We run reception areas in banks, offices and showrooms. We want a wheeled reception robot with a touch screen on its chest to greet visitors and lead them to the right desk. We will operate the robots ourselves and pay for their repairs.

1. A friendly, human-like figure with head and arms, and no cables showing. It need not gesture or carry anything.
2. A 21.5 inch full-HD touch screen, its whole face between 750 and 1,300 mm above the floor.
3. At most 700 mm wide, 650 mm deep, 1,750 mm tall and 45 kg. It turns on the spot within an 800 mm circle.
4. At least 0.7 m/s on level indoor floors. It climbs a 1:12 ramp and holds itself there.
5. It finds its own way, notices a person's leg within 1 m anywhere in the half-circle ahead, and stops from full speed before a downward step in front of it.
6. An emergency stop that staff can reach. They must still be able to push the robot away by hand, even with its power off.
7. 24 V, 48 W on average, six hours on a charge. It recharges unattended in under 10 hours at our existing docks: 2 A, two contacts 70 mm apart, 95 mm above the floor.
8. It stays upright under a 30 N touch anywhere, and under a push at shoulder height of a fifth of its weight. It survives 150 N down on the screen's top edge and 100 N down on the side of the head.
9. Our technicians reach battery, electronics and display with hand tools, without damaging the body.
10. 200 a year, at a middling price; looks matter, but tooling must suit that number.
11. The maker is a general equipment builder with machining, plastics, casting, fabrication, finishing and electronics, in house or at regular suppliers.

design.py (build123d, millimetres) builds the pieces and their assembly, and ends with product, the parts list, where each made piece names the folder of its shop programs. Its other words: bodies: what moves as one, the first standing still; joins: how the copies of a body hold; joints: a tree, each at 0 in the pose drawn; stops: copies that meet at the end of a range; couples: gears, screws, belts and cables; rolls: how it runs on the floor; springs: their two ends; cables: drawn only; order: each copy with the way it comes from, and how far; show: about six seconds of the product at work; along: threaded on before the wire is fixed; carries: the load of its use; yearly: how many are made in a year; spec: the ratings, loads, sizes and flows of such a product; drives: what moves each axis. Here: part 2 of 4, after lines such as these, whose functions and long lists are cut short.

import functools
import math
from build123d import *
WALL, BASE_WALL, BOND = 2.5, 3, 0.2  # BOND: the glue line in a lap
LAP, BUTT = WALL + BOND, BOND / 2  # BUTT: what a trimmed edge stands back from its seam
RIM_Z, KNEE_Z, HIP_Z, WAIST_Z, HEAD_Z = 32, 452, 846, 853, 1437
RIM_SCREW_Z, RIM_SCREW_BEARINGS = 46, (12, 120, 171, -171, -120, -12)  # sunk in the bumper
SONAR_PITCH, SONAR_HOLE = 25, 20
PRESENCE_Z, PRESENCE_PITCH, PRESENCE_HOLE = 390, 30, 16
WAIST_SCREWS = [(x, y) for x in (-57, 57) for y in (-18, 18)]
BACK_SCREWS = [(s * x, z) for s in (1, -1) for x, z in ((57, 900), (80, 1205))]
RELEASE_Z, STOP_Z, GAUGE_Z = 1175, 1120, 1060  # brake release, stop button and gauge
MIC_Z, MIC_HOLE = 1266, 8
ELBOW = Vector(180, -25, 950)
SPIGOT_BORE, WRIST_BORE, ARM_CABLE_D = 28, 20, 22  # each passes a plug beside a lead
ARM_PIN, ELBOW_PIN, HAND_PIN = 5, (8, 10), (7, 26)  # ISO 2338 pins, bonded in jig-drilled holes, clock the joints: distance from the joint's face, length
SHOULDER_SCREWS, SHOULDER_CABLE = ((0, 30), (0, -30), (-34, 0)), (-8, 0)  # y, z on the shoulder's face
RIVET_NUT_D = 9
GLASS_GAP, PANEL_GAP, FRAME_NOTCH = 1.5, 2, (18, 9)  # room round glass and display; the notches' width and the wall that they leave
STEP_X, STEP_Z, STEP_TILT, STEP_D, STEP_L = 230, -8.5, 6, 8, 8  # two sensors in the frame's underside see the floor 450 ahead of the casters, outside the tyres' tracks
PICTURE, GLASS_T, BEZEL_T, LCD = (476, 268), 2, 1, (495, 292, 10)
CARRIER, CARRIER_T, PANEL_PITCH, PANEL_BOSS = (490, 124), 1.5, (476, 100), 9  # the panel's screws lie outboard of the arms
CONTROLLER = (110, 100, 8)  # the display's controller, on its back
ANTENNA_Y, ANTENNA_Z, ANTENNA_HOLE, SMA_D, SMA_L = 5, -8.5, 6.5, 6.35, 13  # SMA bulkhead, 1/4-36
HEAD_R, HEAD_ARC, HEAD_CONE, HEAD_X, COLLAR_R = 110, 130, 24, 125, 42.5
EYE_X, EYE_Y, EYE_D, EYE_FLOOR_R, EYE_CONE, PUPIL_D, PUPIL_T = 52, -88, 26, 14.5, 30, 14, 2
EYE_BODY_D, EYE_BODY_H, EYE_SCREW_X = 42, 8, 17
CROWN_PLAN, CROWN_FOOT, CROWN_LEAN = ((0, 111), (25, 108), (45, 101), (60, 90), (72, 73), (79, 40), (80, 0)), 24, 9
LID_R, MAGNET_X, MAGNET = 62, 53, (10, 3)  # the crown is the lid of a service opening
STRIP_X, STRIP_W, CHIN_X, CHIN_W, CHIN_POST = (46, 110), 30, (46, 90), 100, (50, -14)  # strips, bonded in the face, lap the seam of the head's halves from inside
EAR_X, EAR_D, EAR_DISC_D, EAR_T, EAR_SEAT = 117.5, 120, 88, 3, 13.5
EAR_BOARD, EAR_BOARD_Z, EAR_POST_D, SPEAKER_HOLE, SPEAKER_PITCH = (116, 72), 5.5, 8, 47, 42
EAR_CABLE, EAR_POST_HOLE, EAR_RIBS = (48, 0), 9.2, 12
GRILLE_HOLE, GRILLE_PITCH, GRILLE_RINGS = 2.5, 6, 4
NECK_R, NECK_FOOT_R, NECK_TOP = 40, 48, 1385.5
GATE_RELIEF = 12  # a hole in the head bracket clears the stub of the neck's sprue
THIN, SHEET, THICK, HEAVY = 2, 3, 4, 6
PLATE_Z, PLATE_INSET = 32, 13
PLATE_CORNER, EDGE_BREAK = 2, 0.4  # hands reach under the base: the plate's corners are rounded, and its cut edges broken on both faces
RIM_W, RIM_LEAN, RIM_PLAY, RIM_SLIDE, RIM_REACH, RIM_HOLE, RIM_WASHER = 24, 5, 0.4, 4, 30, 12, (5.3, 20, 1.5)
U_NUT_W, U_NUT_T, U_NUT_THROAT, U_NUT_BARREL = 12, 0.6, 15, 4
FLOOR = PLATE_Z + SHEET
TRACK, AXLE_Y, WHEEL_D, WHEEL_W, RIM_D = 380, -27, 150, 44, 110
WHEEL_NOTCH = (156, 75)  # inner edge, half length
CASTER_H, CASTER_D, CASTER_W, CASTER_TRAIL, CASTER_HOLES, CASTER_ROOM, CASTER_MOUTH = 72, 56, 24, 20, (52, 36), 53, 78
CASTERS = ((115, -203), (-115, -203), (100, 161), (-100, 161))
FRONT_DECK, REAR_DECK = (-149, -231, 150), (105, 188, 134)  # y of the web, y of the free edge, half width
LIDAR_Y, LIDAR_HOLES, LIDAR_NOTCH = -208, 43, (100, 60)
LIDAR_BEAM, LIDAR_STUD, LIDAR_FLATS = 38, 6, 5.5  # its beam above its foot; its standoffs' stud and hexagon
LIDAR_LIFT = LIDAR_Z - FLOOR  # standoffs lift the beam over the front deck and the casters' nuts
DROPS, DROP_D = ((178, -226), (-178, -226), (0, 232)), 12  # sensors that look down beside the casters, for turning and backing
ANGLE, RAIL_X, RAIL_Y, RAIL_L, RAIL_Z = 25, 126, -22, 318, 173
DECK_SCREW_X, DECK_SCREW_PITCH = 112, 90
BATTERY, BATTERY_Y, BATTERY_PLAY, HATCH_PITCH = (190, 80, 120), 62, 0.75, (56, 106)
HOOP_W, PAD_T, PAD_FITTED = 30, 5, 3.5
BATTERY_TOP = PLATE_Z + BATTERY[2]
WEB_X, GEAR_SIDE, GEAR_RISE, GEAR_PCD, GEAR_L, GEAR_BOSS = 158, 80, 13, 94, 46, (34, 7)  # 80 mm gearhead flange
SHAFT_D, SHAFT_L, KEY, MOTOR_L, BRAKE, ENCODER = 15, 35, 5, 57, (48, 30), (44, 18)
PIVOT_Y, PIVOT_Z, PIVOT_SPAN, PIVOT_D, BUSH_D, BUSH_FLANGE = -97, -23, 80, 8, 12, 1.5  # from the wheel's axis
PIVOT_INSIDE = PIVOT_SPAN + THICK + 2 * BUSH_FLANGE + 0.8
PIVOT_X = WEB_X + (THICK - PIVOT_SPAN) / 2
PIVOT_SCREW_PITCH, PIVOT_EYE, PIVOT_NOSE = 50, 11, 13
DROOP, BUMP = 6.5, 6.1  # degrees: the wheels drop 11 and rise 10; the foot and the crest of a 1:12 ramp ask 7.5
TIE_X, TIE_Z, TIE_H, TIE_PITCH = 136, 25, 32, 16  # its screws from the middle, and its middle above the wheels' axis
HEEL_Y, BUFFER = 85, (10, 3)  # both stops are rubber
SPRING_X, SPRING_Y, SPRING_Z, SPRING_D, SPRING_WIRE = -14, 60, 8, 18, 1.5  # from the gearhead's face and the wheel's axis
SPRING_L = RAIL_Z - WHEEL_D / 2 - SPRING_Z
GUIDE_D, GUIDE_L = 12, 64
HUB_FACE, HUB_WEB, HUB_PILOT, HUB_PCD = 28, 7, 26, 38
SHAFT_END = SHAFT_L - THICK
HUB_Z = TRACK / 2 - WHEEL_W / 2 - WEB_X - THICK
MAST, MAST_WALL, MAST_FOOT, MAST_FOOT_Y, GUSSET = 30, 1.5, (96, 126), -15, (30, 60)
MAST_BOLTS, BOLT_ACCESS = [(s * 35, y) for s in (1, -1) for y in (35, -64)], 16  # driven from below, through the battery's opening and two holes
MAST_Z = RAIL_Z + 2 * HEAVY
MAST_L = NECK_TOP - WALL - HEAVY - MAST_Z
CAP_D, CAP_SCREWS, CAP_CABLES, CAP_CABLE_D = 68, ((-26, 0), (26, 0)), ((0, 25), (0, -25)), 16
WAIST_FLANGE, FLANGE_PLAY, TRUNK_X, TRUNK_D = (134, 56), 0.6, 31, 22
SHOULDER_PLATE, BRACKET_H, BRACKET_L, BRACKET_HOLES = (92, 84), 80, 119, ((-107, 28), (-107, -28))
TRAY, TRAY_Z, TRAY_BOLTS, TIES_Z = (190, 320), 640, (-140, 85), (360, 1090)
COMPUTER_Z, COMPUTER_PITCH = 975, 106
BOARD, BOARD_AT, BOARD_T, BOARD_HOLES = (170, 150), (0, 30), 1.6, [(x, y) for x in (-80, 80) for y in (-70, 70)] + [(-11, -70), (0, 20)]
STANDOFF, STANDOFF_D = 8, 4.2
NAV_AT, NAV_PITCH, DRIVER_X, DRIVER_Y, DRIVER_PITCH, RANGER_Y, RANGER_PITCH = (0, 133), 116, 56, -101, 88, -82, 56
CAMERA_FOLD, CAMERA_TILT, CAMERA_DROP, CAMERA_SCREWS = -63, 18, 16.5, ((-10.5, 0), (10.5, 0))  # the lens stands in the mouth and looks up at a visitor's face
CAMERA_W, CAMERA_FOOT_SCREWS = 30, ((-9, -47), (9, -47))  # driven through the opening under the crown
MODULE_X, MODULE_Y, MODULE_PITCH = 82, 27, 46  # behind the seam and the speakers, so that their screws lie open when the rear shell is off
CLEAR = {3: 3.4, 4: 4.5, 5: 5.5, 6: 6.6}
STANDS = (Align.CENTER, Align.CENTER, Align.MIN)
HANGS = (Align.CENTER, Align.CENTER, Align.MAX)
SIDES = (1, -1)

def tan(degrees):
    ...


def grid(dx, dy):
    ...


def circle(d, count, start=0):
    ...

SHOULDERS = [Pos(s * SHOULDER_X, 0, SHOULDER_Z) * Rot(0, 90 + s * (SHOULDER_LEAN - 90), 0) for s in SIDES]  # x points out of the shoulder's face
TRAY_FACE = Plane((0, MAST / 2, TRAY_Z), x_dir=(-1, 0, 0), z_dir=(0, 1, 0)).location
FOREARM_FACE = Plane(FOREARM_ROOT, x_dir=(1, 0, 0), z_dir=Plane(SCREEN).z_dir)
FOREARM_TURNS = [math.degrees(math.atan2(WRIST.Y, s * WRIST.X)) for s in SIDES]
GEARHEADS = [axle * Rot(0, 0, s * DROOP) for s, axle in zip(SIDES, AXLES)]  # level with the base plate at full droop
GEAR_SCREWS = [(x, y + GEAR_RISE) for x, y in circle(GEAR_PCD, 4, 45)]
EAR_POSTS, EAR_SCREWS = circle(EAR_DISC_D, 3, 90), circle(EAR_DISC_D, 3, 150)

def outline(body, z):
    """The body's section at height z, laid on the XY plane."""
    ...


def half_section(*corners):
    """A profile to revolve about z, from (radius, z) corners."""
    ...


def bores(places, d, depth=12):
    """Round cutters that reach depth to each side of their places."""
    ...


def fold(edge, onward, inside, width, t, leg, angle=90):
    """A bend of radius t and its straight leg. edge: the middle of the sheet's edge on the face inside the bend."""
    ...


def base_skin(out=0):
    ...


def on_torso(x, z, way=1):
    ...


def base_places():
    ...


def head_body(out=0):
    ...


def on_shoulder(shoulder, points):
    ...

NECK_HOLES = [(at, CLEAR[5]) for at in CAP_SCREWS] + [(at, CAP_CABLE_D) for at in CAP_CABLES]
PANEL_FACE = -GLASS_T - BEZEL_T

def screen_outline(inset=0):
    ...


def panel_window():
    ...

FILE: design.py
def crown_outline():
    quarters = [(sx * x, sy * y) for sx, sy in ((1, 1), (1, -1), (-1, -1), (-1, 1)) for x, y in CROWN_PLAN[::sx * sy][:-1]]
    with BuildSketch(Plane.XY.offset(CROWN_FOOT)) as face:
        with BuildLine():
            Spline(*quarters, periodic=True)
        make_face()
    return face.sketch


def make_crown():
    with BuildPart() as crown:
        add(head_body(LAP))
        add(head_body(BOND), mode=Mode.SUBTRACT)
        extrude(crown_outline(), amount=HEAD_R, mode=Mode.INTERSECT)
    return crown.part


def head_radius(x):
    a = math.radians(HEAD_CONE)
    return HEAD_R - HEAD_ARC + HEAD_ARC / math.cos(a) - x * math.tan(a)


LIP_Z, LIP_T, EAR_GROOVE_Z, EAR_POST_FLOOR = 2.5, 1.8, 12, 1.6
LIP_R, GROOVE_R = head_radius(EAR_X + LIP_Z) + 0.15, head_radius(EAR_X + EAR_GROOVE_Z) + 0.15
EAR_WELL = EAR_D / 2 + 1.2
EAR_CUP_SECTION = [(0, 0), (EAR_WELL + 1.4, 0), (EAR_WELL + 2.2, EAR_GROOVE_Z), (GROOVE_R, EAR_GROOVE_Z), (LIP_R, LIP_Z), (LIP_R + LIP_T, LIP_Z), (GROOVE_R + 1, 14), (EAR_WELL + 2.8, 15.4), (EAR_WELL + 1.4, 16),
                   (EAR_WELL + 0.3, 16), (EAR_WELL - 0.4, WALL), (0, WALL)]
EAR_CUP_HOLES = [((0, 0), SPEAKER_HOLE), (EAR_CABLE, 11), *((at, CLEAR[3]) for at in grid(SPEAKER_PITCH, SPEAKER_PITCH))]


def make_ear_cup():
    """Its conical lip closes over the face shell; the speaker sounds through the disc and the gap round the light ring."""
    with BuildPart() as cup:
        revolve(half_section(*EAR_CUP_SECTION), axis=Axis.Z)
        for places, d, top, core, floor in ((EAR_POSTS, EAR_POST_D, EAR_SEAT, 4.6, EAR_POST_FLOOR), (EAR_SCREWS, 5, EAR_BOARD_Z, 1.7, 0)):
            with Locations([(x, y, WALL) for x, y in places]):
                Cone(d / 2 + 0.2, d / 2, top - WALL, align=STANDS)
            with Locations([(x, y, floor) for x, y in places]):
                Cone(core / 2 - 0.06, core / 2 + 0.06, top - floor, align=STANDS, mode=Mode.SUBTRACT)
        fillet(cup.edges().filter_by_position(Axis.Z, WALL, WALL, inclusive=(True, True)).filter_by(lambda edge: edge.radius < EAR_WELL), 1)
        for z, r in ((EAR_GROOVE_Z, 0.6), (EAR_POST_FLOOR, 1)):
            fillet(cup.edges().filter_by_position(Axis.Z, z, z, inclusive=(True, True)), r)
        with BuildSketch(Plane.XY.offset(EAR_SEAT)):  # ribs carry the light ring's rim
            with PolarLocations(EAR_BOARD[0] / 2 + 0.5, EAR_RIBS, 15):
                Rectangle(3.2, 1.4, align=(Align.MIN, Align.CENTER))
        extrude(amount=WALL - EAR_SEAT - 0.5, taper=-0.5)
        for at, d in EAR_CUP_HOLES:
            with Locations(at):
                Hole(d / 2)
    return cup.part


def make_ear_light_ring():
    with BuildPart() as ring:
        Cylinder(EAR_D / 2, EAR_T, align=STANDS)
        Hole(EAR_DISC_D / 2 + 0.1)
    return ring.part


def make_ear_disc():
    with BuildPart() as disc:
        Cylinder(EAR_DISC_D / 2, EAR_T, align=STANDS)
        with Locations((0, 0), *(at for k in range(1, GRILLE_RINGS + 1) for at in circle(2 * k * GRILLE_PITCH, 6 * k))):
            Hole(GRILLE_HOLE / 2)
    return disc.part


def make_ear_board():
    with BuildPart() as board:
        Cylinder(EAR_BOARD[0] / 2, BOARD_T, align=STANDS)
        Hole(EAR_BOARD[1] / 2)
        with Locations(EAR_POSTS):
            Hole(EAR_POST_HOLE / 2)
        with Locations(EAR_SCREWS):
            Hole(1.25)
    return board.part


EYE_SCREWS = [(0, s * EYE_SCREW_X) for s in SIDES]
EYE_FRONT, EYE_RECESS, EYE_THREAD, EYE_DRILLED = WALL + 1.5, (26, 4), 5, 6.2


def make_eye_lens():
    nose, body, recess, floor = EYE_D / 2 - 0.1, EYE_BODY_D / 2, EYE_RECESS[0] / 2, EYE_RECESS[1] - EYE_BODY_H
    with BuildPart() as lens:
        revolve(half_section((0, EYE_FRONT - PUPIL_T), (PUPIL_D / 2, EYE_FRONT - PUPIL_T), (PUPIL_D / 2, EYE_FRONT), (nose - 1, EYE_FRONT), (nose, EYE_FRONT - 1), (nose, 0), (body - 2, 0), (body, -2),
                             (body, -EYE_BODY_H), (recess, -EYE_BODY_H), (recess, floor), (0, floor)), axis=Axis.Z)
        with Locations([(x, y, -EYE_BODY_H) for x, y in EYE_SCREWS]):
            Cylinder(1, EYE_THREAD, align=STANDS, mode=Mode.SUBTRACT)
            Cylinder(0.8, EYE_DRILLED, align=STANDS, mode=Mode.SUBTRACT)
    return lens.part


def make_pupil():
    with BuildPart() as pupil:
        Cylinder(PUPIL_D / 2 - 0.1, PUPIL_T, align=STANDS)
    return pupil.part


def make_eye_board():
    with BuildPart() as board:
        Cylinder(EYE_BODY_D / 2, BOARD_T, align=STANDS)
        with Locations(EYE_SCREWS):
            Hole(1.1)
    return board.part


MODULE_SCREWS = [(s * MODULE_X + k * MODULE_PITCH / 2, MODULE_Y) for s in SIDES for k in SIDES]
CAMERA_TAB = Pos(0, CAMERA_FOLD, -SHEET) * Rot(90 - CAMERA_TILT, 0, 0) * Pos(0, -CAMERA_DROP, 2 * SHEET)
CHIN_SCREWS = [(s * CHIN_POST[0], s * CHIN_POST[1]) for s in SIDES]


def make_head_bracket():
    t, width, ear = SHEET, 44, HEAD_Z - NECK_TOP
    with BuildPart() as bracket:
        with BuildSketch():
            Rectangle(2 * (EAR_X - 2 * t), width)
            Circle(CAP_D / 2 + 5)
            Rectangle(CAMERA_W, 6 - CAMERA_FOOT_SCREWS[0][1], align=(Align.CENTER, Align.MAX))
            with Locations([(s * MODULE_X, MODULE_Y) for s in SIDES]):
                RectangleRounded(MODULE_PITCH + 10, 18, 3)
        extrude(amount=t)
        for s in SIDES:
            add(fold((s * (EAR_X - 2 * t), 0, t), (s, 0, 0), (0, 0, 1), width, t, ear - 2 * t))
            with Locations(Plane((s * EAR_X, 0, ear), x_dir=(0, s, 0), z_dir=(s, 0, 0))):
                Cylinder(36, t, align=HANGS)
                Hole(SPEAKER_HOLE / 2, 2 * t)
                with GridLocations(SPEAKER_PITCH, SPEAKER_PITCH, 2, 2):
                    Hole(1.5, 2 * t)
        for at, d in [*NECK_HOLES, ((0, 0), GATE_RELIEF), *((at, 3) for at in (*MODULE_SCREWS, *CAMERA_FOOT_SCREWS)), *((at, CLEAR[3]) for at in CHIN_SCREWS)]:
            with Locations(at):
                Hole(d / 2, 2 * t)
    return bracket.part


def make_camera_bracket():
    """It takes the camera on the bench, and is screwed on the head bracket from above."""
    t = SHEET
    with BuildPart() as bracket:
        with Locations((0, CAMERA_FOLD)):
            Box(CAMERA_W, CAMERA_FOOT_SCREWS[0][1] + 5 - CAMERA_FOLD, t, align=(Align.CENTER, Align.MIN, Align.MIN))
        with Locations(CAMERA_FOOT_SCREWS):
            Hole(CLEAR[3] / 2, 2 * t)
        add(fold((0, CAMERA_FOLD, 0), (0, -1, 0), (0, 0, -1), CAMERA_W, t, CAMERA_DROP + 6, 90 - CAMERA_TILT))
        add(bores([CAMERA_TAB * Pos(at) for at in CAMERA_SCREWS], 3, 4), mode=Mode.SUBTRACT)
    return bracket.part


# ================================================================ chassis
PIVOT_SCREWS = [(s * PIVOT_X + k * PIVOT_SCREW_PITCH / 2, AXLE_Y + PIVOT_Y) for s in SIDES for k in SIDES]
HATCH_SCREWS = [(x, BATTERY_Y + y) for x, y in grid(*HATCH_PITCH)]
LIDAR_SCREWS = [(x, LIDAR_Y + y) for x, y in grid(LIDAR_HOLES, LIDAR_HOLES)]
RIM_BRACKETS = [Plane((rim.origin.X, rim.origin.Y, PLATE_Z), x_dir=(rim.z_dir.X, rim.z_dir.Y, 0), z_dir=(0, 0, 1)).location for rim in map(Plane, base_places()["rim"])]
RIM_FEET = [tuple((bracket * Pos(-RIM_REACH, 0)).position)[:2] for bracket in RIM_BRACKETS]
RIM_LEG_DEPTH = BASE_WALL + RIM_PLAY + U_NUT_T
RIM_LEG = Pos(0, 0, RIM_SCREW_Z - PLATE_Z) * Rot(0, 90 - RIM_LEAN, 0) * Pos(0, 0, -RIM_LEG_DEPTH)  # on the leg's outer face, x down the leg


def make_base_plate():
    t, rim = SHEET, outline(base_skin(-PLATE_INSET), FLOOR)
    with BuildPart() as plate:
        with BuildSketch():
            add(rim)
            with Locations(CASTERS):
                Circle(CASTER_ROOM, mode=Mode.SUBTRACT)
            with Locations([(s * (WHEEL_NOTCH[0] + 100), AXLE_Y) for s in SIDES]):
                RectangleRounded(200, 2 * WHEEL_NOTCH[1], 8, mode=Mode.SUBTRACT)
            with Locations((0, BATTERY_Y)):  # the battery goes in from below
                RectangleRounded(BATTERY[0] + 4 * BATTERY_PLAY + 2 * THIN, BATTERY[1] + 2 * BATTERY_PLAY, 3, mode=Mode.SUBTRACT)
            for x, y in CASTERS:  # each caster's opening runs out to the edge
                with Locations(Pos(x, y) * Rot(0, 0, math.degrees(math.atan2(y, x)) + (18 if x < 0 else -18))):
                    Rectangle(120, CASTER_MOUTH, align=(Align.MIN, Align.CENTER), mode=Mode.SUBTRACT)
        extrude(amount=t)
        fillet([e for e in plate.edges().filter_by(Axis.Z) if e.distance_to(rim.outer_wire()) < 0.01], PLATE_CORNER)
        for places, d in ((PIVOT_SCREWS + HATCH_SCREWS + RIM_FEET, CLEAR[5]), (LIDAR_SCREWS, CLEAR[3]), (DROPS, DROP_D + 0.5), (MAST_BOLTS[1::2], BOLT_ACCESS)):
            with Locations(places):
                Hole(d / 2, 2 * t)
    return plate.part


def make_rim_bracket():
    """Its foot lies under the base plate, at z = 0; x = 0 is the shell's outer face. A U-nut slides along the slot in its leg."""
    t, leg, slot = THIN, Plane(RIM_LEG), CLEAR[4] + 2 * RIM_SLIDE
    bend = (leg.origin.dot(leg.z_dir) - 2 * t - t * leg.z_dir.Z) / leg.z_dir.X
    with BuildPart() as bracket:
        with BuildSketch() as foot:
            with Locations((bend, 0)):
                Rectangle(bend + RIM_REACH + RIM_W / 2, RIM_W, align=(Align.MAX, Align.CENTER))
            fillet(foot.vertices().group_by(Axis.X)[0], 4)
            with Locations((-RIM_REACH, 0)):
                Circle(RIM_HOLE / 2, mode=Mode.SUBTRACT)
        extrude(amount=-t)
        add(fold((bend, 0, 0), (1, 0, 0), (0, 0, 1), RIM_W, t, leg.origin.Z - t + slot / 2 + 4, 90 + RIM_LEAN))
        with BuildSketch(leg):
            SlotOverall(slot, CLEAR[4])
        extrude(amount=t + 1, both=True, mode=Mode.SUBTRACT)
    return bracket.part


def caster_deck(web, edge, half):
    """A shelf over a pair of casters, on a web that stands on the base plate; z = 0 is its underside."""
    t, way = SHEET, math.copysign(1, edge)
    with BuildPart() as deck:
        with BuildSketch() as top:
            with Locations((0, (web + way * 2 * t + edge) / 2)):
                Rectangle(2 * half, abs(edge - web) - 2 * t)
            fillet(top.vertices().group_by(Axis.Y)[0 if way < 0 else -1], 8)
        extrude(amount=t)
        add(fold((0, web + way * 2 * t, 0), (0, -way, 0), (0, 0, -1), 2 * half, t, CASTER_H - FLOOR - t))
        with Locations([at for at in CASTERS if at[1] * way > 0]):
            with GridLocations(*CASTER_HOLES, 2, 2):
                Hole(CLEAR[5] / 2)
    return deck.part


def make_front_deck():
    with BuildPart() as deck:
        add(caster_deck(*FRONT_DECK))
        with BuildSketch():
            with Locations((0, FRONT_DECK[1])):
                RectangleRounded(LIDAR_NOTCH[0], 2 * LIDAR_NOTCH[1], 6)
        extrude(amount=SHEET, mode=Mode.SUBTRACT)
    return deck.part


def make_rear_deck():
    with BuildPart() as deck:
        add(caster_deck(*REAR_DECK))
    return deck.part


POST_L = RAIL_Z - CASTER_H - 2 * SHEET


def angle_bar(length):
    with BuildPart() as bar:
        with BuildSketch():
            Polygon((0, 0), (ANGLE, 0), (ANGLE, SHEET), (SHEET, SHEET), (SHEET, ANGLE), (0, ANGLE), align=None)
        extrude(amount=length / 2, both=True)
    return bar.part


def make_frame_post():
    with BuildPart() as post:
        add(angle_bar(POST_L))
    return post.part


RAIL_HOLES = [Pos(0, RAIL_X - DECK_SCREW_X, s * DECK_SCREW_PITCH / 2) * Rot(0, -90, 0) for s in SIDES]


def make_frame_rail():
    with BuildPart() as rail:
        add(angle_bar(RAIL_L))
        add(bores(RAIL_HOLES, CLEAR[6]), mode=Mode.SUBTRACT)
    return rail.part


def make_battery_tray():
    """The hatch under the battery; z = 0 is its underside."""
    t, half, length = THIN, BATTERY[0] / 2 + BATTERY_PLAY - THIN, BATTERY[1] - 10
    with BuildPart() as tray:
        with BuildSketch():
            Rectangle(2 * half, length)
            RectangleRounded(HATCH_PITCH[0] + 20, HATCH_PITCH[1] + 20, 8)
            with GridLocations(*HATCH_PITCH, 2, 2):
                Circle(CLEAR[5] / 2, mode=Mode.SUBTRACT)
        extrude(amount=t)
        add([fold((s * half, 0, t), (s, 0, 0), (0, 0, 1), length, t, 24) for s in SIDES])
    return tray.part


def make_battery_hoop():
    """z = 0 is its underside over the battery, y = 0 the battery's middle."""
    t, half, foot, top = THIN, BATTERY[1] / 2 + BATTERY_PLAY, 20, BATTERY_TOP + PAD_FITTED
    with BuildPart() as hoop:
        Box(HOOP_W, 2 * (half - t), t, align=STANDS)
        for s, seat in zip((-1, 1), (FLOOR, CASTER_H + SHEET)):
            add(fold((0, s * (half - t), 0), (0, s, 0), (0, 0, -1), HOOP_W, t, top - seat - 3 * t))
            add(fold((0, s * (half + t), seat - top + 2 * t), (0, 0, -1), (0, s, 0), HOOP_W, t, foot))
    return hoop.part


DECK_SCREWS = [(x, RAIL_Y + y) for x, y in grid(2 * DECK_SCREW_X, DECK_SCREW_PITCH)]
SPRINGS = [(s * (WEB_X + SPRING_X), AXLE_Y + SPRING_Y) for s in SIDES]
DECK_CABLES = [(s * 74, -24) for s in SIDES]


def make_mast_deck():
    with BuildPart() as deck:
        with BuildSketch():
            with Locations((0, MAST_FOOT_Y)):
                RectangleRounded(2 * RAIL_X, MAST_FOOT[1] + 4, 8)
            with Locations((0, SPRINGS[0][1])):
                SlotCenterToCenter(2 * SPRINGS[0][0], 30)
            with Locations(DECK_CABLES):
                SlotOverall(64, 36, 90, mode=Mode.SUBTRACT)
        extrude(amount=HEAVY)
        for places, d in ((DECK_SCREWS + MAST_BOLTS, CLEAR[6]), (SPRINGS, CLEAR[5])):
            with Locations(places):
                Hole(d / 2)
    return deck.part


# ================================================================ drive units
@functools.cache
def make_left_swing_arm():
    """The origin is where the wheel's axis meets the gearhead's face."""
    t, low, high, nose, half = THICK, PIVOT_Z - PIVOT_EYE, PIVOT_Z + 22, PIVOT_Y - PIVOT_NOSE, GEAR_SIDE / 2 + 4
    seat, front, back, toe = SPRING_Z - 2 * t, SPRING_Y - 12, SPRING_Y + 12, HEEL_Y + 8
    sole = lambda y: PIVOT_Z + (FLOOR + BUFFER[1] - WHEEL_D / 2 - PIVOT_Z) / math.cos(math.radians(DROOP)) + (y - PIVOT_Y) * tan(DROOP)  # lies on its buffer at full droop
    tilted = lambda y, z: tuple(Vector(y, z).rotate(Axis.Z, DROOP))[:2]
    with BuildPart() as arm:
        with BuildSketch(Plane.YZ) as web:
            Polygon((nose, low), (-half, sole(-half) - 3), (half, sole(half) - 3), (back, sole(back)), (toe, sole(toe)), (toe, seat - 3), (back, seat - 3), (back, seat), (front, seat), (front, seat - 3), (half, seat - 3),
                    tilted(half, GEAR_RISE + half), tilted(-half, GEAR_RISE + half), (PIVOT_Y, high), (nose, high), align=None)
            fillet(web.vertices().sort_by(Axis.Y)[-2:], 6)
        extrude(amount=t)
        middle = (low + high) / 2
        add(fold((0, nose, middle), (0, -1, 0), (-1, 0, 0), high - low, t, PIVOT_SPAN - 3 * t))
        add(fold((2 * t - PIVOT_SPAN, nose - t, middle), (-1, 0, 0), (0, 1, 0), high - low, t, PIVOT_Y - nose + 14))
        add(fold((0, SPRING_Y, seat), (0, 0, 1), (-1, 0, 0), back - front, t, 22))
        with BuildSketch(Plane.XZ.offset(t - nose)) as lug:  # for the tie
            with Locations((TIE_X - WEB_X - 4, high)):
                Rectangle(TIE_H + 4, TIE_Z + TIE_H / 2 - high, align=(Align.CENTER, Align.MIN))
            fillet(lug.vertices().group_by(Axis.Y)[-1], 4)
            with Locations([(TIE_X - WEB_X, TIE_Z + s * TIE_PITCH / 2) for s in SIDES]):
                Circle(CLEAR[5] / 2, mode=Mode.SUBTRACT)
        extrude(amount=t)
        for places, d in (([(0, 0)], GEAR_BOSS[0] + 0.2), ([tilted(*at) for at in GEAR_SCREWS], CLEAR[5])):
            add(bores([Plane.YZ.location * Pos(at) for at in places], d), mode=Mode.SUBTRACT)
        add(bores([Plane.YZ.location * Pos(PIVOT_Y, PIVOT_Z)], BUSH_D, 100) + bores([Pos(SPRING_X, SPRING_Y, SPRING_Z)], CLEAR[6]), mode=Mode.SUBTRACT)
    return arm.part


def make_right_swing_arm():
    with BuildPart() as arm:
        add(mirror(make_left_swing_arm(), about=Plane.YZ, mode=Mode.PRIVATE))
    return arm.part


TIE_SCREWS = grid(2 * TIE_X, TIE_PITCH)


def make_arm_tie():
    with BuildPart() as tie:
        with BuildSketch():
            RectangleRounded(2 * TIE_X + 20, TIE_H, 4)
        extrude(amount=-HEAVY)
        with Locations(TIE_SCREWS):
            Hole(2.5)
    return tie.part


PIVOT_H = WHEEL_D / 2 + PIVOT_Z - FLOOR


def make_pivot_bracket():
    t, half, width = SHEET, PIVOT_INSIDE / 2 - SHEET, 28
    with BuildPart() as bracket:
        Box(2 * half, width, t, align=STANDS)
        for s in SIDES:
            add(fold((s * half, 0, t), (s, 0, 0), (0, 0, 1), width, t, PIVOT_H + 1.5 * PIVOT_D - 2 * t))
            with Locations(Plane((s * PIVOT_INSIDE / 2, 0, PIVOT_H), z_dir=(s, 0, 0))):
                Hole(PIVOT_D / 2, 2 * t)
            with Locations((s * PIVOT_SCREW_PITCH / 2, 0)):
                Hole(CLEAR[5] / 2)
        fillet(bracket.edges().filter_by(Axis.X).group_by(Axis.Z)[-1], 8)
    return bracket.part


PIN_D, PIN_GROOVE_D, PIN_GROOVE_W = PIVOT_D - 0.08, 6, 0.75  # DIN 6799 grooves
PIN_GROOVE = PIVOT_INSIDE / 2 + SHEET + 0.4
PIN_END = PIN_GROOVE + 3.5


def make_pivot_pin():
    r, groove = PIN_D / 2, PIN_GROOVE_D / 2
    end = [(r, PIN_GROOVE), (groove, PIN_GROOVE), (groove, PIN_GROOVE + PIN_GROOVE_W), (r, PIN_GROOVE + PIN_GROOVE_W), (r, PIN_END - 0.8), (r - 0.8, PIN_END), (0, PIN_END)]
    with BuildPart() as pin:
        revolve(half_section(*end, *((radius, -z) for radius, z in end[::-1])), axis=Axis.Z)
    return pin.part


def make_pivot_bush():
    r, bore = BUSH_D / 2 + 0.02, PIVOT_D / 2
    with BuildPart() as bush:
        revolve(half_section((bore, BUSH_FLANGE), (8, BUSH_FLANGE), (8, 0), (r, 0), (r, -5.5), (r - 0.5, -6), (bore, -6)), axis=Axis.Z)
    return bush.part


GUIDE_THREAD, GUIDE_DRILLED = 11, 14


def make_spring_guide():
    r = GUIDE_D / 2
    with BuildPart() as guide:
        revolve(half_section((0, -GUIDE_DRILLED), (2.1, -GUIDE_DRILLED), (2.1, -GUIDE_THREAD), (2.5, -GUIDE_THREAD), (2.5, 0), (r - 0.5, 0), (r, -0.5), (r, 0.8 - GUIDE_L), (r - 0.8, -GUIDE_L), (0, -GUIDE_L)), axis=Axis.Z)
    return guide.part


def make_spring():
    with BuildPart() as spring:
        Cylinder(SPRING_D / 2, SPRING_L, align=STANDS)
        Hole(SPRING_D / 2 - SPRING_WIRE)
    return spring.part


AXLE_END, AXLE_FLANGE, AXLE_TOP = GEAR_BOSS[1] - THICK + 1, (48, 10), SHAFT_END - 0.5
KEY_SEAT, KEY_TOP = SHAFT_D / 2 - 3, SHAFT_D / 2 + 2.3  # DIN 6885 keyways for a 15 shaft


def make_axle():
    """A keyed flange on the gearhead's shaft, whose own bearings carry the wheel."""
    bore, pilot, r, neck = SHAFT_D / 2, HUB_PILOT / 2 - 0.03, AXLE_FLANGE[0] / 2, HUB_FACE - AXLE_FLANGE[1]
    with BuildPart() as axle:
        revolve(half_section((bore + 0.5, AXLE_END), (pilot - 0.5, AXLE_END), (pilot, AXLE_END + 0.5), (pilot, neck), (r, neck), (r, HUB_FACE), (pilot, HUB_FACE), (pilot, AXLE_TOP - 0.5), (pilot - 0.5, AXLE_TOP),
                             (bore, AXLE_TOP), (bore, AXLE_END + 0.5)), axis=Axis.Z)
        Box(KEY_TOP, KEY, AXLE_TOP, align=(Align.MIN, Align.CENTER, Align.MIN), mode=Mode.SUBTRACT)
        with PolarLocations(HUB_PCD / 2, 4, 45):
            Hole(2.5)
    return axle.part

HUB_WINDOWS, HUB_WINDOW_D = circle(72, 6), 20


def make_wheel_hub():
    """A screw in its middle draws the floor of its pilot against the shaft's end."""
    r, well, web, bore, floor, hole = RIM_D / 2 - 0.05, RIM_D / 2 - 5, HUB_FACE - HUB_Z, HUB_PILOT / 2, SHAFT_END - HUB_Z, CLEAR[5] / 2
    with BuildPart() as hub:
        revolve(half_section((well, 0), (r - 1, 0), (r, 1), (r, WHEEL_W - 1), (r - 1, WHEEL_W), (well, WHEEL_W), (well, web + HUB_WEB + 2), (well - 2, web + HUB_WEB), (hole, web + HUB_WEB),
                             (hole, floor), (bore, floor), (bore, web + 0.5), (bore + 0.5, web), (well - 2, web), (well, web - 2)), axis=Axis.Z)
        with PolarLocations(HUB_PCD / 2, 4, 45):
            Hole(CLEAR[5] / 2)
        with Locations(HUB_WINDOWS):
            Hole(HUB_WINDOW_D / 2)
    return hub.part


def make_tyre():
    with BuildPart() as tyre:
        Cylinder(WHEEL_D / 2, WHEEL_W, align=STANDS)
        fillet(tyre.edges().filter_by(GeomType.CIRCLE), 8)
        Hole(RIM_D / 2)
    return tyre.part


# ================================================================ mast
TRAY_BOLT_HOLES = [TRAY_FACE * Pos(0, y, 0) for y in TRAY_BOLTS]
COMPUTER = TRAY_FACE * Pos(0, COMPUTER_Z - TRAY_Z, 0) * Rot(0, 0, 90)
COMPUTER_BOLT_HOLES = [COMPUTER * Pos(s * COMPUTER_PITCH / 2, 0, 0) for s in SIDES]
MAST_NUTS = TRAY_BOLT_HOLES + COMPUTER_BOLT_HOLES


def make_mast():
    with BuildPart() as mast:
        with BuildSketch():
            RectangleRounded(MAST, MAST, 2 * MAST_WALL)
            RectangleRounded(MAST - 2 * MAST_WALL, MAST - 2 * MAST_WALL, MAST_WALL, mode=Mode.SUBTRACT)
        extrude(amount=MAST_L)
        add(bores([Pos(0, 0, -MAST_Z) * place for place in MAST_NUTS], RIVET_NUT_D), mode=Mode.SUBTRACT)
    return mast.part


def make_mast_foot():
    with BuildPart() as foot:
        with BuildSketch():
            with Locations((0, MAST_FOOT_Y)):
                RectangleRounded(*MAST_FOOT, 10)
        extrude(amount=HEAVY)
        Hole(8)
        with Locations(MAST_BOLTS):
            Hole(3)
    return foot.part


def make_mast_gusset():
    w, h = GUSSET
    with BuildPart() as gusset:
        with BuildSketch():
            Polygon((5, 0), (w, 0), (w, 5), (5, h), (0, h), (0, 5), align=None)
        extrude(amount=THICK)
    return gusset.part


def make_waist_flange():
    with BuildPart() as flange:
        with BuildSketch():
            RectangleRounded(*WAIST_FLANGE, 8)
            with Locations((0, -FLANGE_PLAY / 2)):  # it is welded hard against the mast's back
                RectangleRounded(MAST + FLANGE_PLAY, MAST + FLANGE_PLAY, 2 * MAST_WALL, mode=Mode.SUBTRACT)
        extrude(amount=HEAVY)
        with Locations(WAIST_SCREWS):
            Hole(2.5)
        with GridLocations(2 * TRUNK_X, 1, 2, 1):
            Hole(TRUNK_D / 2)
    return flange.part


BRACKET_BOLTS = [(shoulder * Pos(x, 0, z)).position for shoulder in SHOULDERS for x, z in BRACKET_HOLES]
SHOULDER_PLATE_Z = round(sum(p.Z for p in BRACKET_BOLTS) / len(BRACKET_BOLTS))


def make_shoulder_plate():
    with BuildPart() as plate:
        with BuildSketch():
            RectangleRounded(*SHOULDER_PLATE, 6)
        extrude(amount=HEAVY)
        with Locations([(p.X, p.Z - SHOULDER_PLATE_Z) for p in BRACKET_BOLTS]):
            Hole(3)
    return plate.part


def make_shoulder_bracket():
    """The origin is on the shoulder's face, x pointing out of it."""
    t, web, root = THICK, MAST / 2 + HEAVY, WALL + BUTT + 2 * THICK
    with BuildPart() as bracket:
        with BuildSketch(Plane.XZ.offset(-web)):
            with Locations((-root, 0)):
                Rectangle(BRACKET_L - root, BRACKET_H, align=(Align.MAX, Align.CENTER))
            with Locations(BRACKET_HOLES):
                Circle(CLEAR[6] / 2, mode=Mode.SUBTRACT)
        extrude(amount=-t)
        add(fold((-root, web, 0), (1, 0, 0), (0, -1, 0), BRACKET_H, t, 61))
        chamfer(bracket.edges().filter_by(Axis.X).group_by(Axis.Y)[0], 28)
        add(bores(on_shoulder(Pos(), SHOULDER_SCREWS), CLEAR[6]) + bores(on_shoulder(Pos(), [SHOULDER_CABLE]), ARM_CABLE_D), mode=Mode.SUBTRACT)
    return bracket.part


def make_mast_cap():
    with BuildPart() as cap:
        Cylinder(CAP_D / 2, HEAVY, align=STANDS)
        with Locations(CAP_SCREWS):
            Hole(2.5)
        with BuildSketch():
            with Locations([(x, math.copysign(CAP_D / 2, y)) for x, y in CAP_CABLES]):
                SlotOverall(CAP_D - 2 * CAP_CABLES[0][1] + CAP_CABLE_D, CAP_CABLE_D, 90)
        extrude(amount=HEAVY, mode=Mode.SUBTRACT)
    return cap.part


STANDOFFS = [(BOARD_AT[0] + x, BOARD_AT[1] + y) for x, y in BOARD_HOLES] + [(0, RANGER_Y + s * RANGER_PITCH / 2) for s in SIDES]
NAV_SCREWS = [(NAV_AT[0] + s * NAV_PITCH / 2, NAV_AT[1]) for s in SIDES]
DRIVER_SCREWS = [(x, y + DRIVER_Y) for x, y in grid(2 * DRIVER_X, DRIVER_PITCH)]
UNIT_SCREWS = NAV_SCREWS + DRIVER_SCREWS


def make_electronics_tray():
    t, half = THIN, TRAY[0] / 2 - 2 * THIN
    with BuildPart() as tray:
        Box(2 * half, TRAY[1], t, align=STANDS)
        add([fold((s * half, 0, t), (s, 0, 0), (0, 0, 1), TRAY[1], t, 10) for s in SIDES])
        for places, d in (([(0, y) for y in TRAY_BOLTS], CLEAR[6]), (STANDOFFS + UNIT_SCREWS, STANDOFF_D)):
            with Locations(places):
                Hole(d / 2)
    return tray.part


def make_base_board():
    with BuildPart() as board:
        Box(*BOARD, BOARD_T, align=STANDS)
        with Locations(BOARD_HOLES):
            Hole(1.6)
    return board.part


CONTACT_L, CONTACT_RELIEF, CONTACT_NECK = 12, 2, 3.8


def make_charge_contact():
    neck = CONTACT_NECK / 2
    with BuildPart() as contact:
        revolve(half_section((0, 3), (8, 3), (9, 2), (9, 0), (neck, 0), (neck, -CONTACT_RELIEF), (2.5, -CONTACT_RELIEF), (2.5, 0.6 - CONTACT_L), (neck, -CONTACT_L), (0, -CONTACT_L)), axis=Axis.Z)
    return contact.part


# ================================================================ bought parts
HEADS = {"ISO4762": {4: (7, 4), 5: (8.5, 5), 6: (10, 6)}, "ISO7380": {4: (7.6, 2.2), 5: (9.5, 2.75), 6: (10.5, 3.3)}, "ISO7045": {2: (4, 1.6), 3: (5.6, 2.4)}, "TAPPING": {2.2: (4.2, 1.8), 2.9: (5.5, 2.4)}}
# Screws in the chassis, the drives and the mast are set with medium thread-locker
SCREWS = {"Caster screw": ("ISO7380", 5, 10), "Pivot screw": ("ISO7380", 5, 12), "Lidar screw": ("ISO7045", 3, 8), "Hatch screw": ("ISO7380", 5, 10), "Deck screw": ("ISO4762", 6, 16),
          "Guide screw": ("ISO4762", 5, 16), "Spring peg": ("ISO4762", 6, 12), "Mast bolt": ("ISO4762", 6, 16), "Shaft screw": ("ISO4762", 5, 12), "Gearhead screw": ("ISO7380", 5, 12), "Motor screw": ("ISO4762", 5, 16),
          "Wheel screw": ("ISO4762", 5, 16), "Tray bolt": ("ISO7380", 6, 12), "Board screw": ("ISO7045", 3, 6), "Unit screw": ("ISO7045", 3, 8), "Knee screw": ("ISO7380", 5, 12),
          "Rim screw": ("ISO7380", 4, 12), "Cover screw": ("ISO7380", 4, 10), "Waist screw": ("ISO4762", 5, 20), "Shoulder screw": ("ISO4762", 6, 16), "Bracket bolt": ("ISO4762", 6, 10),
          "Back screw": ("ISO7380", 4, 12), "Head screw": ("ISO4762", 5, 12), "Speaker screw": ("ISO7045", 3, 8), "Ear screw": ("TAPPING", 2.2, 6.5), "Eye screw": ("ISO7045", 2, 6),
          "Module screw": ("ISO7045", 3, 6), "Hand screw": ("ISO7380", 5, 12), "Panel screw": ("ISO7380", 4, 12), "Computer screw": ("ISO7380", 6, 12), "Chin screw": ("TAPPING", 2.9, 9.5),
          "Tie screw": ("ISO7380", 5, 10), "Foot screw": ("ISO7380", 5, 12), "Frame screw": ("TAPPING", 2.9, 9.5)}


@functools.cache
def make_screw(name):
    kind, d, length = SCREWS[name]
    across, high = HEADS[kind][d]
    crown = (0.9, 0.9) if kind == "ISO4762" else (0.45, 0.2) if kind == "ISO7380" else (0.58, 0.45)  # the top's width and the rim's height, as shares
    with BuildPart() as screw:
        revolve(half_section((0, -length), (0.38 * d, -length), (d / 2, 0.12 * d - length), (d / 2, 0), (across / 2, 0), (across / 2, crown[1] * high), (crown[0] * across / 2, high), (0, high)), axis=Axis.Z)
        with BuildSketch(Plane.XY.offset(high)):
            RegularPolygon(0.36 * d, 6)
        extrude(amount=-0.55 * high, mode=Mode.SUBTRACT)
    return screw.part


def make_shell_screw():
    """ISO 10642 M3 x 8, from its head's top."""
    with BuildPart() as screw:
        revolve(half_section((0, -8), (1.15, -8), (1.5, -7.65), (1.5, -1.86), (3.36, 0), (0, 0)), axis=Axis.Z)
        with BuildSketch():
            RegularPolygon(1, 6, major_radius=False)
        extrude(amount=-1.1, mode=Mode.SUBTRACT)
    return screw.part


def make_u_nut():
    """It is pushed over a sheet's edge; z = 0 is the sheet's front face."""
    with BuildPart() as nut:
        with BuildSketch(Plane.XZ):
            with Locations((U_NUT_W / 2, -THIN / 2)):
                Rectangle(U_NUT_W / 2 + U_NUT_THROAT + U_NUT_T, THIN + 2 * U_NUT_T, align=(Align.MAX, Align.CENTER))
                Rectangle(U_NUT_W / 2 + U_NUT_THROAT, THIN, align=(Align.MAX, Align.CENTER), mode=Mode.SUBTRACT)
        extrude(amount=U_NUT_W / 2, both=True)
        with Locations((0, 0, -THIN)):
            Cylinder(3, U_NUT_BARREL, align=HANGS)
        Hole(2)
        Hole(2.5, U_NUT_T + 0.5)
    return nut.part


NUTS = {5: (8, 4.7), 6: (10, 5.2)}  # ISO 4032


def make_nut(d, flats, high):
    with BuildPart() as nut:
        with BuildSketch():
            RegularPolygon(flats / 2, 6, major_radius=False)
            Circle(d / 2, mode=Mode.SUBTRACT)
        extrude(amount=high)
    return nut.part


def make_sleeve(bore, outside, high, align=STANDS):
    with BuildPart() as sleeve:
        Cylinder(outside / 2, high, align=align)
        Hole(bore / 2)
    return sleeve.part


def make_grommet(hole, grip):
    bore, r, lip = hole / 2 - 1.8, hole / 2, hole / 2 + 1
    with BuildPart() as grommet:
        revolve(half_section((bore, -1.5), (r, -1.5), (lip, 0), (r, 0), (r, grip), (lip + 1, grip), (lip, grip + 1.2), (bore, grip + 1.2)), axis=Axis.Z)
    return grommet.part


GASKET_R, GASKET_Z, GASKET_CORD = 64.7, 8.6, 4


def make_ear_gasket():
    """Squeezed by a quarter against the edge of the face shell, so that it neither turns nor rattles."""
    with BuildPart() as gasket:
        Torus(GASKET_R, GASKET_CORD / 2)
    return gasket.part


def make_battery_pad():
    with BuildPart() as pad:
        Box(HOOP_W, BATTERY[1] - 10, PAD_T, align=HANGS)
    return pad.part


def make_cable_tie():
    inside = (MAST + 16, MAST)
    with BuildPart() as tie:
        with BuildSketch():
            RectangleRounded(inside[0] + 2.4, inside[1] + 2.4, 9.2)
            with Locations((0, MAST / 2 + 3)):
                Rectangle(8, 6)
            RectangleRounded(*inside, 8, mode=Mode.SUBTRACT)
        extrude(amount=2.4, both=True)
    return tie.part


def make_clinch_nut():
    with BuildPart() as nut:
        revolve(half_section((1.5, -0.9), (STANDOFF_D / 2, -0.9), (STANDOFF_D / 2, 0), (3.15, 0), (3.15, 1.5), (1.5, 1.5)), axis=Axis.Z)
    return nut.part


def make_buffer():
    with BuildPart() as buffer:
        Cone(BUFFER[0] / 2 - 0.8, BUFFER[0] / 2, BUFFER[1], align=HANGS)
    return buffer.part


def make_magnet():
    with BuildPart() as magnet:
        Cylinder(MAGNET[0] / 2, MAGNET[1], align=STANDS)
        chamfer(magnet.edges().filter_by(GeomType.CIRCLE), 0.15)
    return magnet.part


def make_pin(length):
    with BuildPart() as pin:
        Cylinder(ARM_PIN / 2, length, align=STANDS)
        chamfer(pin.edges().filter_by(GeomType.CIRCLE), 0.5)
    return pin.part


def make_clip(groove, outside, thick):
    with BuildPart() as clip:
        add(make_sleeve(groove, outside, thick))
        Box(outside, 0.8 * groove, thick, align=(Align.MIN, Align.CENTER, Align.MIN), mode=Mode.SUBTRACT)
    return clip.part


def make_caster_plate():
    with BuildPart() as plate:
        with BuildSketch():
            RectangleRounded(CASTER_HOLES[0] + 14, CASTER_HOLES[1] + 14, 6)
            with GridLocations(*CASTER_HOLES, 2, 2):
                Circle(CLEAR[5] / 2, mode=Mode.SUBTRACT)
        extrude(amount=-2.5)
        Cylinder(21, 7.5, align=HANGS)
        with Locations((0, 0, -2)):
            Cylinder(6, 6, align=HANGS, mode=Mode.SUBTRACT)
    return plate.part


CASTER_AXLE = Pos(0, CASTER_TRAIL, CASTER_D / 2 - CASTER_H) * Rot(0, 90, 0)


def make_caster_fork():
    inside, axle = CASTER_W / 2 + 0.5, CASTER_D / 2 - CASTER_H
    with BuildPart() as fork:
        revolve(half_section((0, -2.2), (5.95, -2.2), (5.95, -7.55), (21, -7.55), (21, -12), (0, -12)), axis=Axis.Z)
        with BuildSketch(Plane.YZ.offset(inside), Plane.YZ.offset(-inside - 2.5)):
            Polygon((-14, -11), (14, -11), (CASTER_TRAIL + 8, axle + 4), (CASTER_TRAIL - 7, axle - 5), align=None)
            with Locations((CASTER_TRAIL, axle)):
                Circle(9)
        extrude(amount=2.5)
        with Locations(CASTER_AXLE):
            Cylinder(3.97, 2 * inside + 1)
            for s in SIDES:
                with Locations((0, 0, s * (inside + 4))):
                    Cylinder(6, 3)
    return fork.part


def make_caster_wheel():
    with BuildPart() as wheel:
        Cylinder(CASTER_D / 2, CASTER_W)
        fillet(wheel.edges().filter_by(GeomType.CIRCLE), 5)
        Hole(4)
    return wheel.part


# Plugs: the nose's width, height and depth, and the grip's length. A cut corner keys each in its socket; contacts and latches are left out
PLUGS = {"XT60 plug": (15.5, 8, 8, 12), "XT30 plug": (10, 5, 7, 9), "MR30 plug": (14, 5.5, 7, 9), "Two-pole plug": (5, 4.5, 5, 4), "Four-pole plug": (9, 4.5, 5, 4), "Six-pole plug": (13, 4.5, 5, 4),
         "Ten-pole plug": (21, 4.5, 5, 4), "USB plug": (12, 4.5, 9, 14), "Network plug": (11.7, 8, 12, 12), "Video plug": (10.4, 3, 7, 14)}
PLUG_RIM, UNIT_FLANGE, UNIT_H, MODULE_H, COMPUTER_H, DROP_H = 0.8, 3, 24, 12, 26, 16
PANEL_BACK = PANEL_FACE - LCD[2]


def plug_nose(name):
    width, height, depth, _ = PLUGS[name]
    with BuildPart() as nose:
        Box(width, height, depth, align=HANGS)
        chamfer(nose.edges().filter_by(Axis.Z).group_by(Axis.X)[-1].sort_by(Axis.Y)[-1], 1.5)
    return nose.part


def make_plug(name):
    width, height, _, grip = PLUGS[name]
    with BuildPart() as plug:
        Box(width + 2 * PLUG_RIM, height + 2 * PLUG_RIM, grip, align=STANDS)
        add(plug_nose(name))
    return plug.part


def port(plug, at, way=(0, 0, 1), across=None):
    """A socket's plug and its mouth; across: the way of its row of pins."""
    return f"{plug} plug", Plane(at, x_dir=across or ((0, 1, 0) if way[0] else (1, 0, 0)), z_dir=way).location


X, Y, BACK_X = (1, 0, 0), (0, 1, 0), (-1, 0, 0)
NAV_END, DRIVER_END, RANGER_END, COMPUTER_END = (pitch / 2 - 6 for pitch in (NAV_PITCH, DRIVER_PITCH, RANGER_PITCH, COMPUTER_PITCH))
BAY = PANEL_BACK - CONTROLLER[2] / 2
PORTS = {
    "Battery": {"supply": port("XT60", (50, 23, BATTERY[2]))},
    "Lidar": {"data": port("Four-pole", (28, 12, 12), X)},
    "Drop sensor": {"signal": port("Four-pole", (0, 0, DROP_H))},
    "Motor stator": {"phases": port("MR30", (0, GEAR_SIDE / 2, -30), Y)},
    "Brake": {"coil": port("Two-pole", (0, BRAKE[0] / 2 + 1, -BRAKE[1] / 2), Y)},
    "Encoder": {"signals": port("Ten-pole", (0, ENCODER[0] / 2 + 1, -ENCODER[1] / 2), Y)},
    "Motor driver": {"supply": port("XT30", (22, 0, UNIT_H), across=Y), "signals": port("Six-pole", (32, 0, UNIT_H), across=Y),
                     "phases": port("MR30", (-DRIVER_END, 0, 10), BACK_X), "encoder": port("Ten-pole", (-DRIVER_END, 0, 19), BACK_X)},
    "Sonar ranger": {"bus": port("Six-pole", (12, 0, UNIT_H), across=Y),
                     **{k: port("Four-pole", (-RANGER_END, y, z), BACK_X) for k, (y, z) in enumerate(((0, 9.5), (13, 9.5), (-13, 9.5), (6.5, 18.5), (-6.5, 18.5)))}},
    "Navigation computer": {"base": port("Four-pole", (NAV_END, -13, 14), X), "network": port("Network", (NAV_END, 13, 14), X), "lidar": port("USB", (-NAV_END, 0, 14), BACK_X)},
    "Screen computer": {"supply": port("XT30", (-COMPUTER_END, 28, 14), BACK_X), "network": port("Network", (-COMPUTER_END, -28, 14), BACK_X), "display": port("Two-pole", (COMPUTER_END, 32, 14), X),
                        "touch": port("USB", (COMPUTER_END, 18, 14), X), "video": port("Video", (COMPUTER_END, -30, 10), X), "head": port("USB", (COMPUTER_END, -16, 19), X)},
    "Touch panel": {"supply": port("Two-pole", (CONTROLLER[0] / 2, 44, BAY), X), "touch": port("Four-pole", (CONTROLLER[0] / 2, 32, BAY), X), "video": port("Video", (-CONTROLLER[0] / 2, 38, BAY), BACK_X)},
    "Amplifier": {"lights": port("Ten-pole", (-4, -12, MODULE_H)), "audio": port("Four-pole", (-10, -4.2, MODULE_H)), "speakers": port("Six-pole", (-2, 3.6, MODULE_H)), "supply": port("MR30", (-8, 11.6, MODULE_H))},
    "Sound card": {"camera": port("USB", (-4, -12, MODULE_H)), "chest": port("Two-pole", (12, -12, MODULE_H)), "computer": port("Four-pole", (-3, -4, MODULE_H)), "audio": port("Six-pole", (8, 4, MODULE_H)),
                   "face": port("Four-pole", (-8, 12, MODULE_H)), "rear": port("Four-pole", (8, 12, MODULE_H))},
}


def with_sockets(name, case):
    with BuildPart() as unit:
        add(case)
        for plug, mouth in PORTS[name].values():
            width, height, depth, _ = PLUGS[plug]
            with Locations(mouth):
                Box(width + 2 * PLUG_RIM, height + 2 * PLUG_RIM, depth + 1, align=HANGS)
            add(mouth * plug_nose(plug), mode=Mode.SUBTRACT)
    return unit.part


# The gearmotor lies along the axle: z = 0 is the swing arm's outer face, y is up. Its teeth are left out
GEAR_BACK = -THICK - GEAR_L
MOTOR_FLANGE, PINION_BORE, KEY_Z, KEY_L, SHAFT_THREAD = 8, 6, 6, 22, 10
TAIL_BORE, TAIL_PROUD = 8.2, 1  # the rotor's tail runs through brake and encoder, and stands on the anvil while the pinion is pressed on


def make_gearhead():
    with BuildPart() as case:
        with BuildSketch(Plane.XY.offset(-THICK)):
            with Locations((0, GEAR_RISE)):
                RectangleRounded(GEAR_SIDE, GEAR_SIDE, 5)
        extrude(amount=-GEAR_L)
        with Locations((0, 0, -THICK)):
            Cylinder(GEAR_BOSS[0] / 2, GEAR_BOSS[1], align=STANDS)
            with Locations(GEAR_SCREWS):
                Hole(2.5, 12)
        Hole(SHAFT_D / 2 + 0.03)
        with Locations((0, 0, GEAR_BACK)):
            with Locations((0, 6)):
                Cylinder(22, 14, align=STANDS, mode=Mode.SUBTRACT)
            with Locations(GEAR_SCREWS):
                Cylinder(2.5, 12, align=STANDS, mode=Mode.SUBTRACT)
    return case.part


def make_output_shaft():
    r, gear, thread_end = SHAFT_D / 2 - 0.01, GEAR_RISE - 4.5, SHAFT_END - SHAFT_THREAD
    with BuildPart() as shaft:
        revolve(half_section((0, GEAR_BACK + 0.1), (gear, GEAR_BACK + 0.1), (gear, GEAR_BACK + 13.9), (r, GEAR_BACK + 13.9), (r, SHAFT_END - 0.5), (r - 0.5, SHAFT_END), (2.5, SHAFT_END), (2.5, thread_end), (0, thread_end)),
                axis=Axis.Z)
        with Locations((KEY_SEAT, 0, KEY_Z)):
            Box(KEY, KEY, KEY_L, align=(Align.MIN, Align.CENTER, Align.MIN), mode=Mode.SUBTRACT)
    return shaft.part


def make_key():
    with BuildPart() as key:
        Box(KEY, KEY - 0.02, KEY_L, align=(Align.MIN, Align.CENTER, Align.MIN))
    return key.part


def make_motor_stator():
    with BuildPart() as stator:
        with BuildSketch():
            RectangleRounded(GEAR_SIDE, GEAR_SIDE, 5)
            with PolarLocations(GEAR_PCD / 2, 4, 45):
                Circle(CLEAR[5] / 2, mode=Mode.SUBTRACT)
        extrude(amount=-MOTOR_FLANGE)
        Cylinder(GEAR_SIDE / 2 - 2, MOTOR_L, align=HANGS)
        fillet(stator.faces().sort_by(Axis.Z)[0].edges(), 4)
        Hole(4.03)
        with Locations((0, 0, -10)):
            Cylinder(18.5, MOTOR_L - 20, align=HANGS, mode=Mode.SUBTRACT)
    return with_sockets("Motor stator", stator.part)


def make_motor_rotor():
    tail = -MOTOR_L - BRAKE[1] - ENCODER[1] - TAIL_PROUD
    with BuildPart() as rotor:
        revolve(half_section((0, 13), (PINION_BORE / 2, 13), (PINION_BORE / 2, 0), (4, 0), (4, -10.1), (18, -10.1), (18, 10.1 - MOTOR_L), (4, 10.1 - MOTOR_L), (4, tail), (0, tail)), axis=Axis.Z)
    return rotor.part


def make_brake():
    """Springs close it on the rotor's tail whenever its coil is dead; its disc is left out"""
    return with_sockets("Brake", make_sleeve(TAIL_BORE, *BRAKE, HANGS))


def make_encoder():
    return with_sockets("Encoder", make_sleeve(TAIL_BORE, *ENCODER, HANGS))


def make_battery():
    with BuildPart() as pack:
        Box(*BATTERY, align=STANDS)
        fillet(pack.edges(), 4)
    return with_sockets("Battery", pack.part)


def make_lidar():
    with BuildPart() as lidar:
        with BuildSketch():
            RectangleRounded(56, 56, 6)
        extrude(amount=26)
        Cylinder(27, 51, align=STANDS)
        fillet(lidar.faces().sort_by(Axis.Z)[-1].edges(), 4)
        with GridLocations(LIDAR_HOLES, LIDAR_HOLES, 2, 2):
            Cylinder(1.5, 7, align=STANDS, mode=Mode.SUBTRACT)
    return with_sockets("Lidar", lidar.part)


def make_lidar_standoff():
    with BuildPart() as standoff:
        with BuildSketch():
            RegularPolygon(LIDAR_FLATS / 2, 6, major_radius=False)
        extrude(amount=LIDAR_LIFT)
        Cylinder(1.5, LIDAR_LIFT + LIDAR_STUD, align=STANDS)
        chamfer(standoff.faces().sort_by(Axis.Z)[-1].edges(), 0.4)
        Hole(1.5, LIDAR_STUD + 1)
    return standoff.part


DROP_BARREL = 10


def make_drop_sensor():
    with BuildPart() as sensor:
        Box(18, 16, DROP_H, align=STANDS)
        Cylinder(DROP_D / 2, DROP_BARREL, align=HANGS)
    return with_sockets("Drop sensor", sensor.part)


def make_unit(name, pitch, width, high, screw=3, fins=0):
    """An electronic unit on a flange with two screw holes."""
    with BuildPart() as unit:
        with BuildSketch():
            RectangleRounded(pitch + 2 * screw + 2, width, 3)
            with GridLocations(pitch, 1, 2, 1):
                Circle(CLEAR[screw] / 2, mode=Mode.SUBTRACT)
        extrude(amount=UNIT_FLANGE)
        Box(pitch - 12, width - 2, high, align=STANDS)
        if fins:
            with Locations((-6, 0, high)):
                with GridLocations(1, (width - 6) / fins, 1, fins):
                    Box(pitch - 46, 3, 5, align=HANGS, mode=Mode.SUBTRACT)
    return with_sockets(name, unit.part)


SONAR_L, PRESENCE_L, DEVICE_L, HOLDER_L = 16, 12, 36, 9


def make_sonar_head():
    r = (SONAR_HOLE - BOND) / 2
    with BuildPart() as head:
        revolve(half_section((0, 0.6), (7, 0.6), (8.5, 2.6), (11, 2.6), (r + 2.2, 1.2), (r + 2.2, 0), (r, 0), (r, -SONAR_L), (0, -SONAR_L)), axis=Axis.Z)
    return head.part


def make_presence_sensor():
    with BuildPart() as sensor:
        with BuildSketch():
            RectangleRounded(24, 30, 3)
        extrude(amount=5, taper=12)
        Cylinder((PRESENCE_HOLE - BOND) / 2, PRESENCE_L, align=HANGS)
    return sensor.part


def make_panel_device(*head):
    """A 22 mm panel device; head: the corners of what stands in front of the panel."""
    with BuildPart() as device:
        revolve(half_section(*head, (14.5, 0), (11, 0), (11, -12), (10, -12), (10, -DEVICE_L), (0, -DEVICE_L)), axis=Axis.Z)
    return device.part


def make_jack():
    with BuildPart() as jack:
        revolve(half_section((0, -7), (2.8, -7), (2.8, 2), (5, 2), (5, 0), (4, 0), (4, -8), (3.25, -8), (3.25, -13), (0, -13)), axis=Axis.Z)
    return jack.part


def make_microphone():
    r = (MIC_HOLE - BOND) / 2
    with BuildPart() as microphone:
        revolve(half_section((0, 0.8), (3, 0.8), (3.5, 1.4), (5.5, 0.6), (5.5, 0), (r, 0), (r, -HOLDER_L), (0, -HOLDER_L)), axis=Axis.Z)
    return microphone.part


def make_dock_receiver():
    r = (MIC_HOLE - BOND) / 2
    with BuildPart() as receiver:
        revolve(half_section((0, 2.5), (3, 2), (5.5, 0.6), (5.5, 0), (r, 0), (r, -HOLDER_L), (0, -HOLDER_L)), axis=Axis.Z)
    return receiver.part


CAPSULE_H = 2.7


def make_microphone_capsule():
    with BuildPart() as capsule:
        Cylinder(3, CAPSULE_H, align=HANGS)
    return capsule.part


def make_antenna():
    with BuildPart() as antenna:
        revolve(half_section((0, 24), (3.5, 24), (5, 22), (5, 0), (SMA_D / 2, 0), (SMA_D / 2, -SMA_L), (0, -SMA_L)), axis=Axis.Z)
    return antenna.part


def make_touch_glass():
    with BuildPart() as glass:
        extrude(screen_outline(WALL + GLASS_GAP), amount=-GLASS_T)
    return glass.part


def make_glass_tape():
    with BuildPart() as tape:
        extrude(screen_outline(WALL + GLASS_GAP), amount=BEZEL_T)
        extrude(panel_window(), amount=BEZEL_T, mode=Mode.SUBTRACT)
    return tape.part


def make_step_sensor():
    with BuildPart() as sensor:
        Cylinder((STEP_D - BOND) / 2, STEP_L, align=HANGS)
        chamfer(sensor.edges().filter_by(GeomType.CIRCLE), 0.4)
    return sensor.part


def make_touch_panel():
    with BuildPart() as panel:
        with Locations((0, 0, PANEL_FACE)):
            Box(*LCD, align=HANGS)
        with Locations((0, 0, PANEL_BACK)):
            Box(*CONTROLLER, align=HANGS)
            with GridLocations(*PANEL_PITCH, 2, 2):
                Cylinder(5, PANEL_BOSS, align=HANGS)
                Cylinder(2, PANEL_BOSS, align=HANGS, mode=Mode.SUBTRACT)
    return with_sockets("Touch panel", panel.part)


CAMERA_BOARD, CAMERA_L = (30, 12), 19


def make_camera():
    with BuildPart() as camera:
        Box(*CAMERA_BOARD, UNIT_FLANGE, align=STANDS)
        Box(10, 10, 7, align=STANDS)
        Cylinder(2.5, CAMERA_L, align=STANDS)
        with Locations(CAMERA_SCREWS):
            Hole(CLEAR[3] / 2)
    return camera.part


def make_speaker():
    with BuildPart() as speaker:
        with BuildSketch():
            RectangleRounded(SPEAKER_PITCH + 10, SPEAKER_PITCH + 10, 5)
            with GridLocations(SPEAKER_PITCH, SPEAKER_PITCH, 2, 2):
                Circle(CLEAR[3] / 2, mode=Mode.SUBTRACT)
        extrude(amount=2)
        revolve(half_section((0, 0), (23, 0), (23, -4), (14, -12), (16, -12), (16, -21), (0, -21)), axis=Axis.Z)
        revolve(half_section((0, 2), (22, 2), (7, -6), (0, -3)), axis=Axis.Z, mode=Mode.SUBTRACT)
    return speaker.part


# ================================================================ places
def at(frames, points=((0, 0),), z=0, turn=Pos()):
    """A place for each point at height z in each of the frames."""
    return [frame * Pos(x, y, z) * turn for frame in (frames if isinstance(frames, list) else [frames]) for x, y in points]


WORLD = Pos()
ON_BASE = base_places()
ON_BACK = [on_torso(x, z) for x, z in BACK_SCREWS]
RELEASE, STOP, GAUGE, MIC = *(on_torso(0, z) for z in (RELEASE_Z, STOP_Z, GAUGE_Z)), on_torso(0, MIC_Z, -1)
SWIVELS = at(WORLD, CASTERS, CASTER_H)
MOTORS = at(GEARHEADS, [(0, GEAR_RISE)], GEAR_BACK)
BRAKES, ENCODERS, DROP_SENSORS = at(MOTORS, z=-MOTOR_L), at(MOTORS, z=-MOTOR_L - BRAKE[1]), at(WORLD, DROPS, FLOOR)
PIVOTS = [Plane((s * PIVOT_X, AXLE_Y + PIVOT_Y, FLOOR + PIVOT_H), x_dir=(0, s, 0), z_dir=(s, 0, 0)).location for s in SIDES]
ELBOWS = [Pos(s * ELBOW.X, ELBOW.Y, ELBOW.Z) for s in SIDES]
FOREARMS = [elbow * FOREARM_FACE.location * Rot(0, 0, turn) for elbow, turn in zip(ELBOWS, FOREARM_TURNS)]
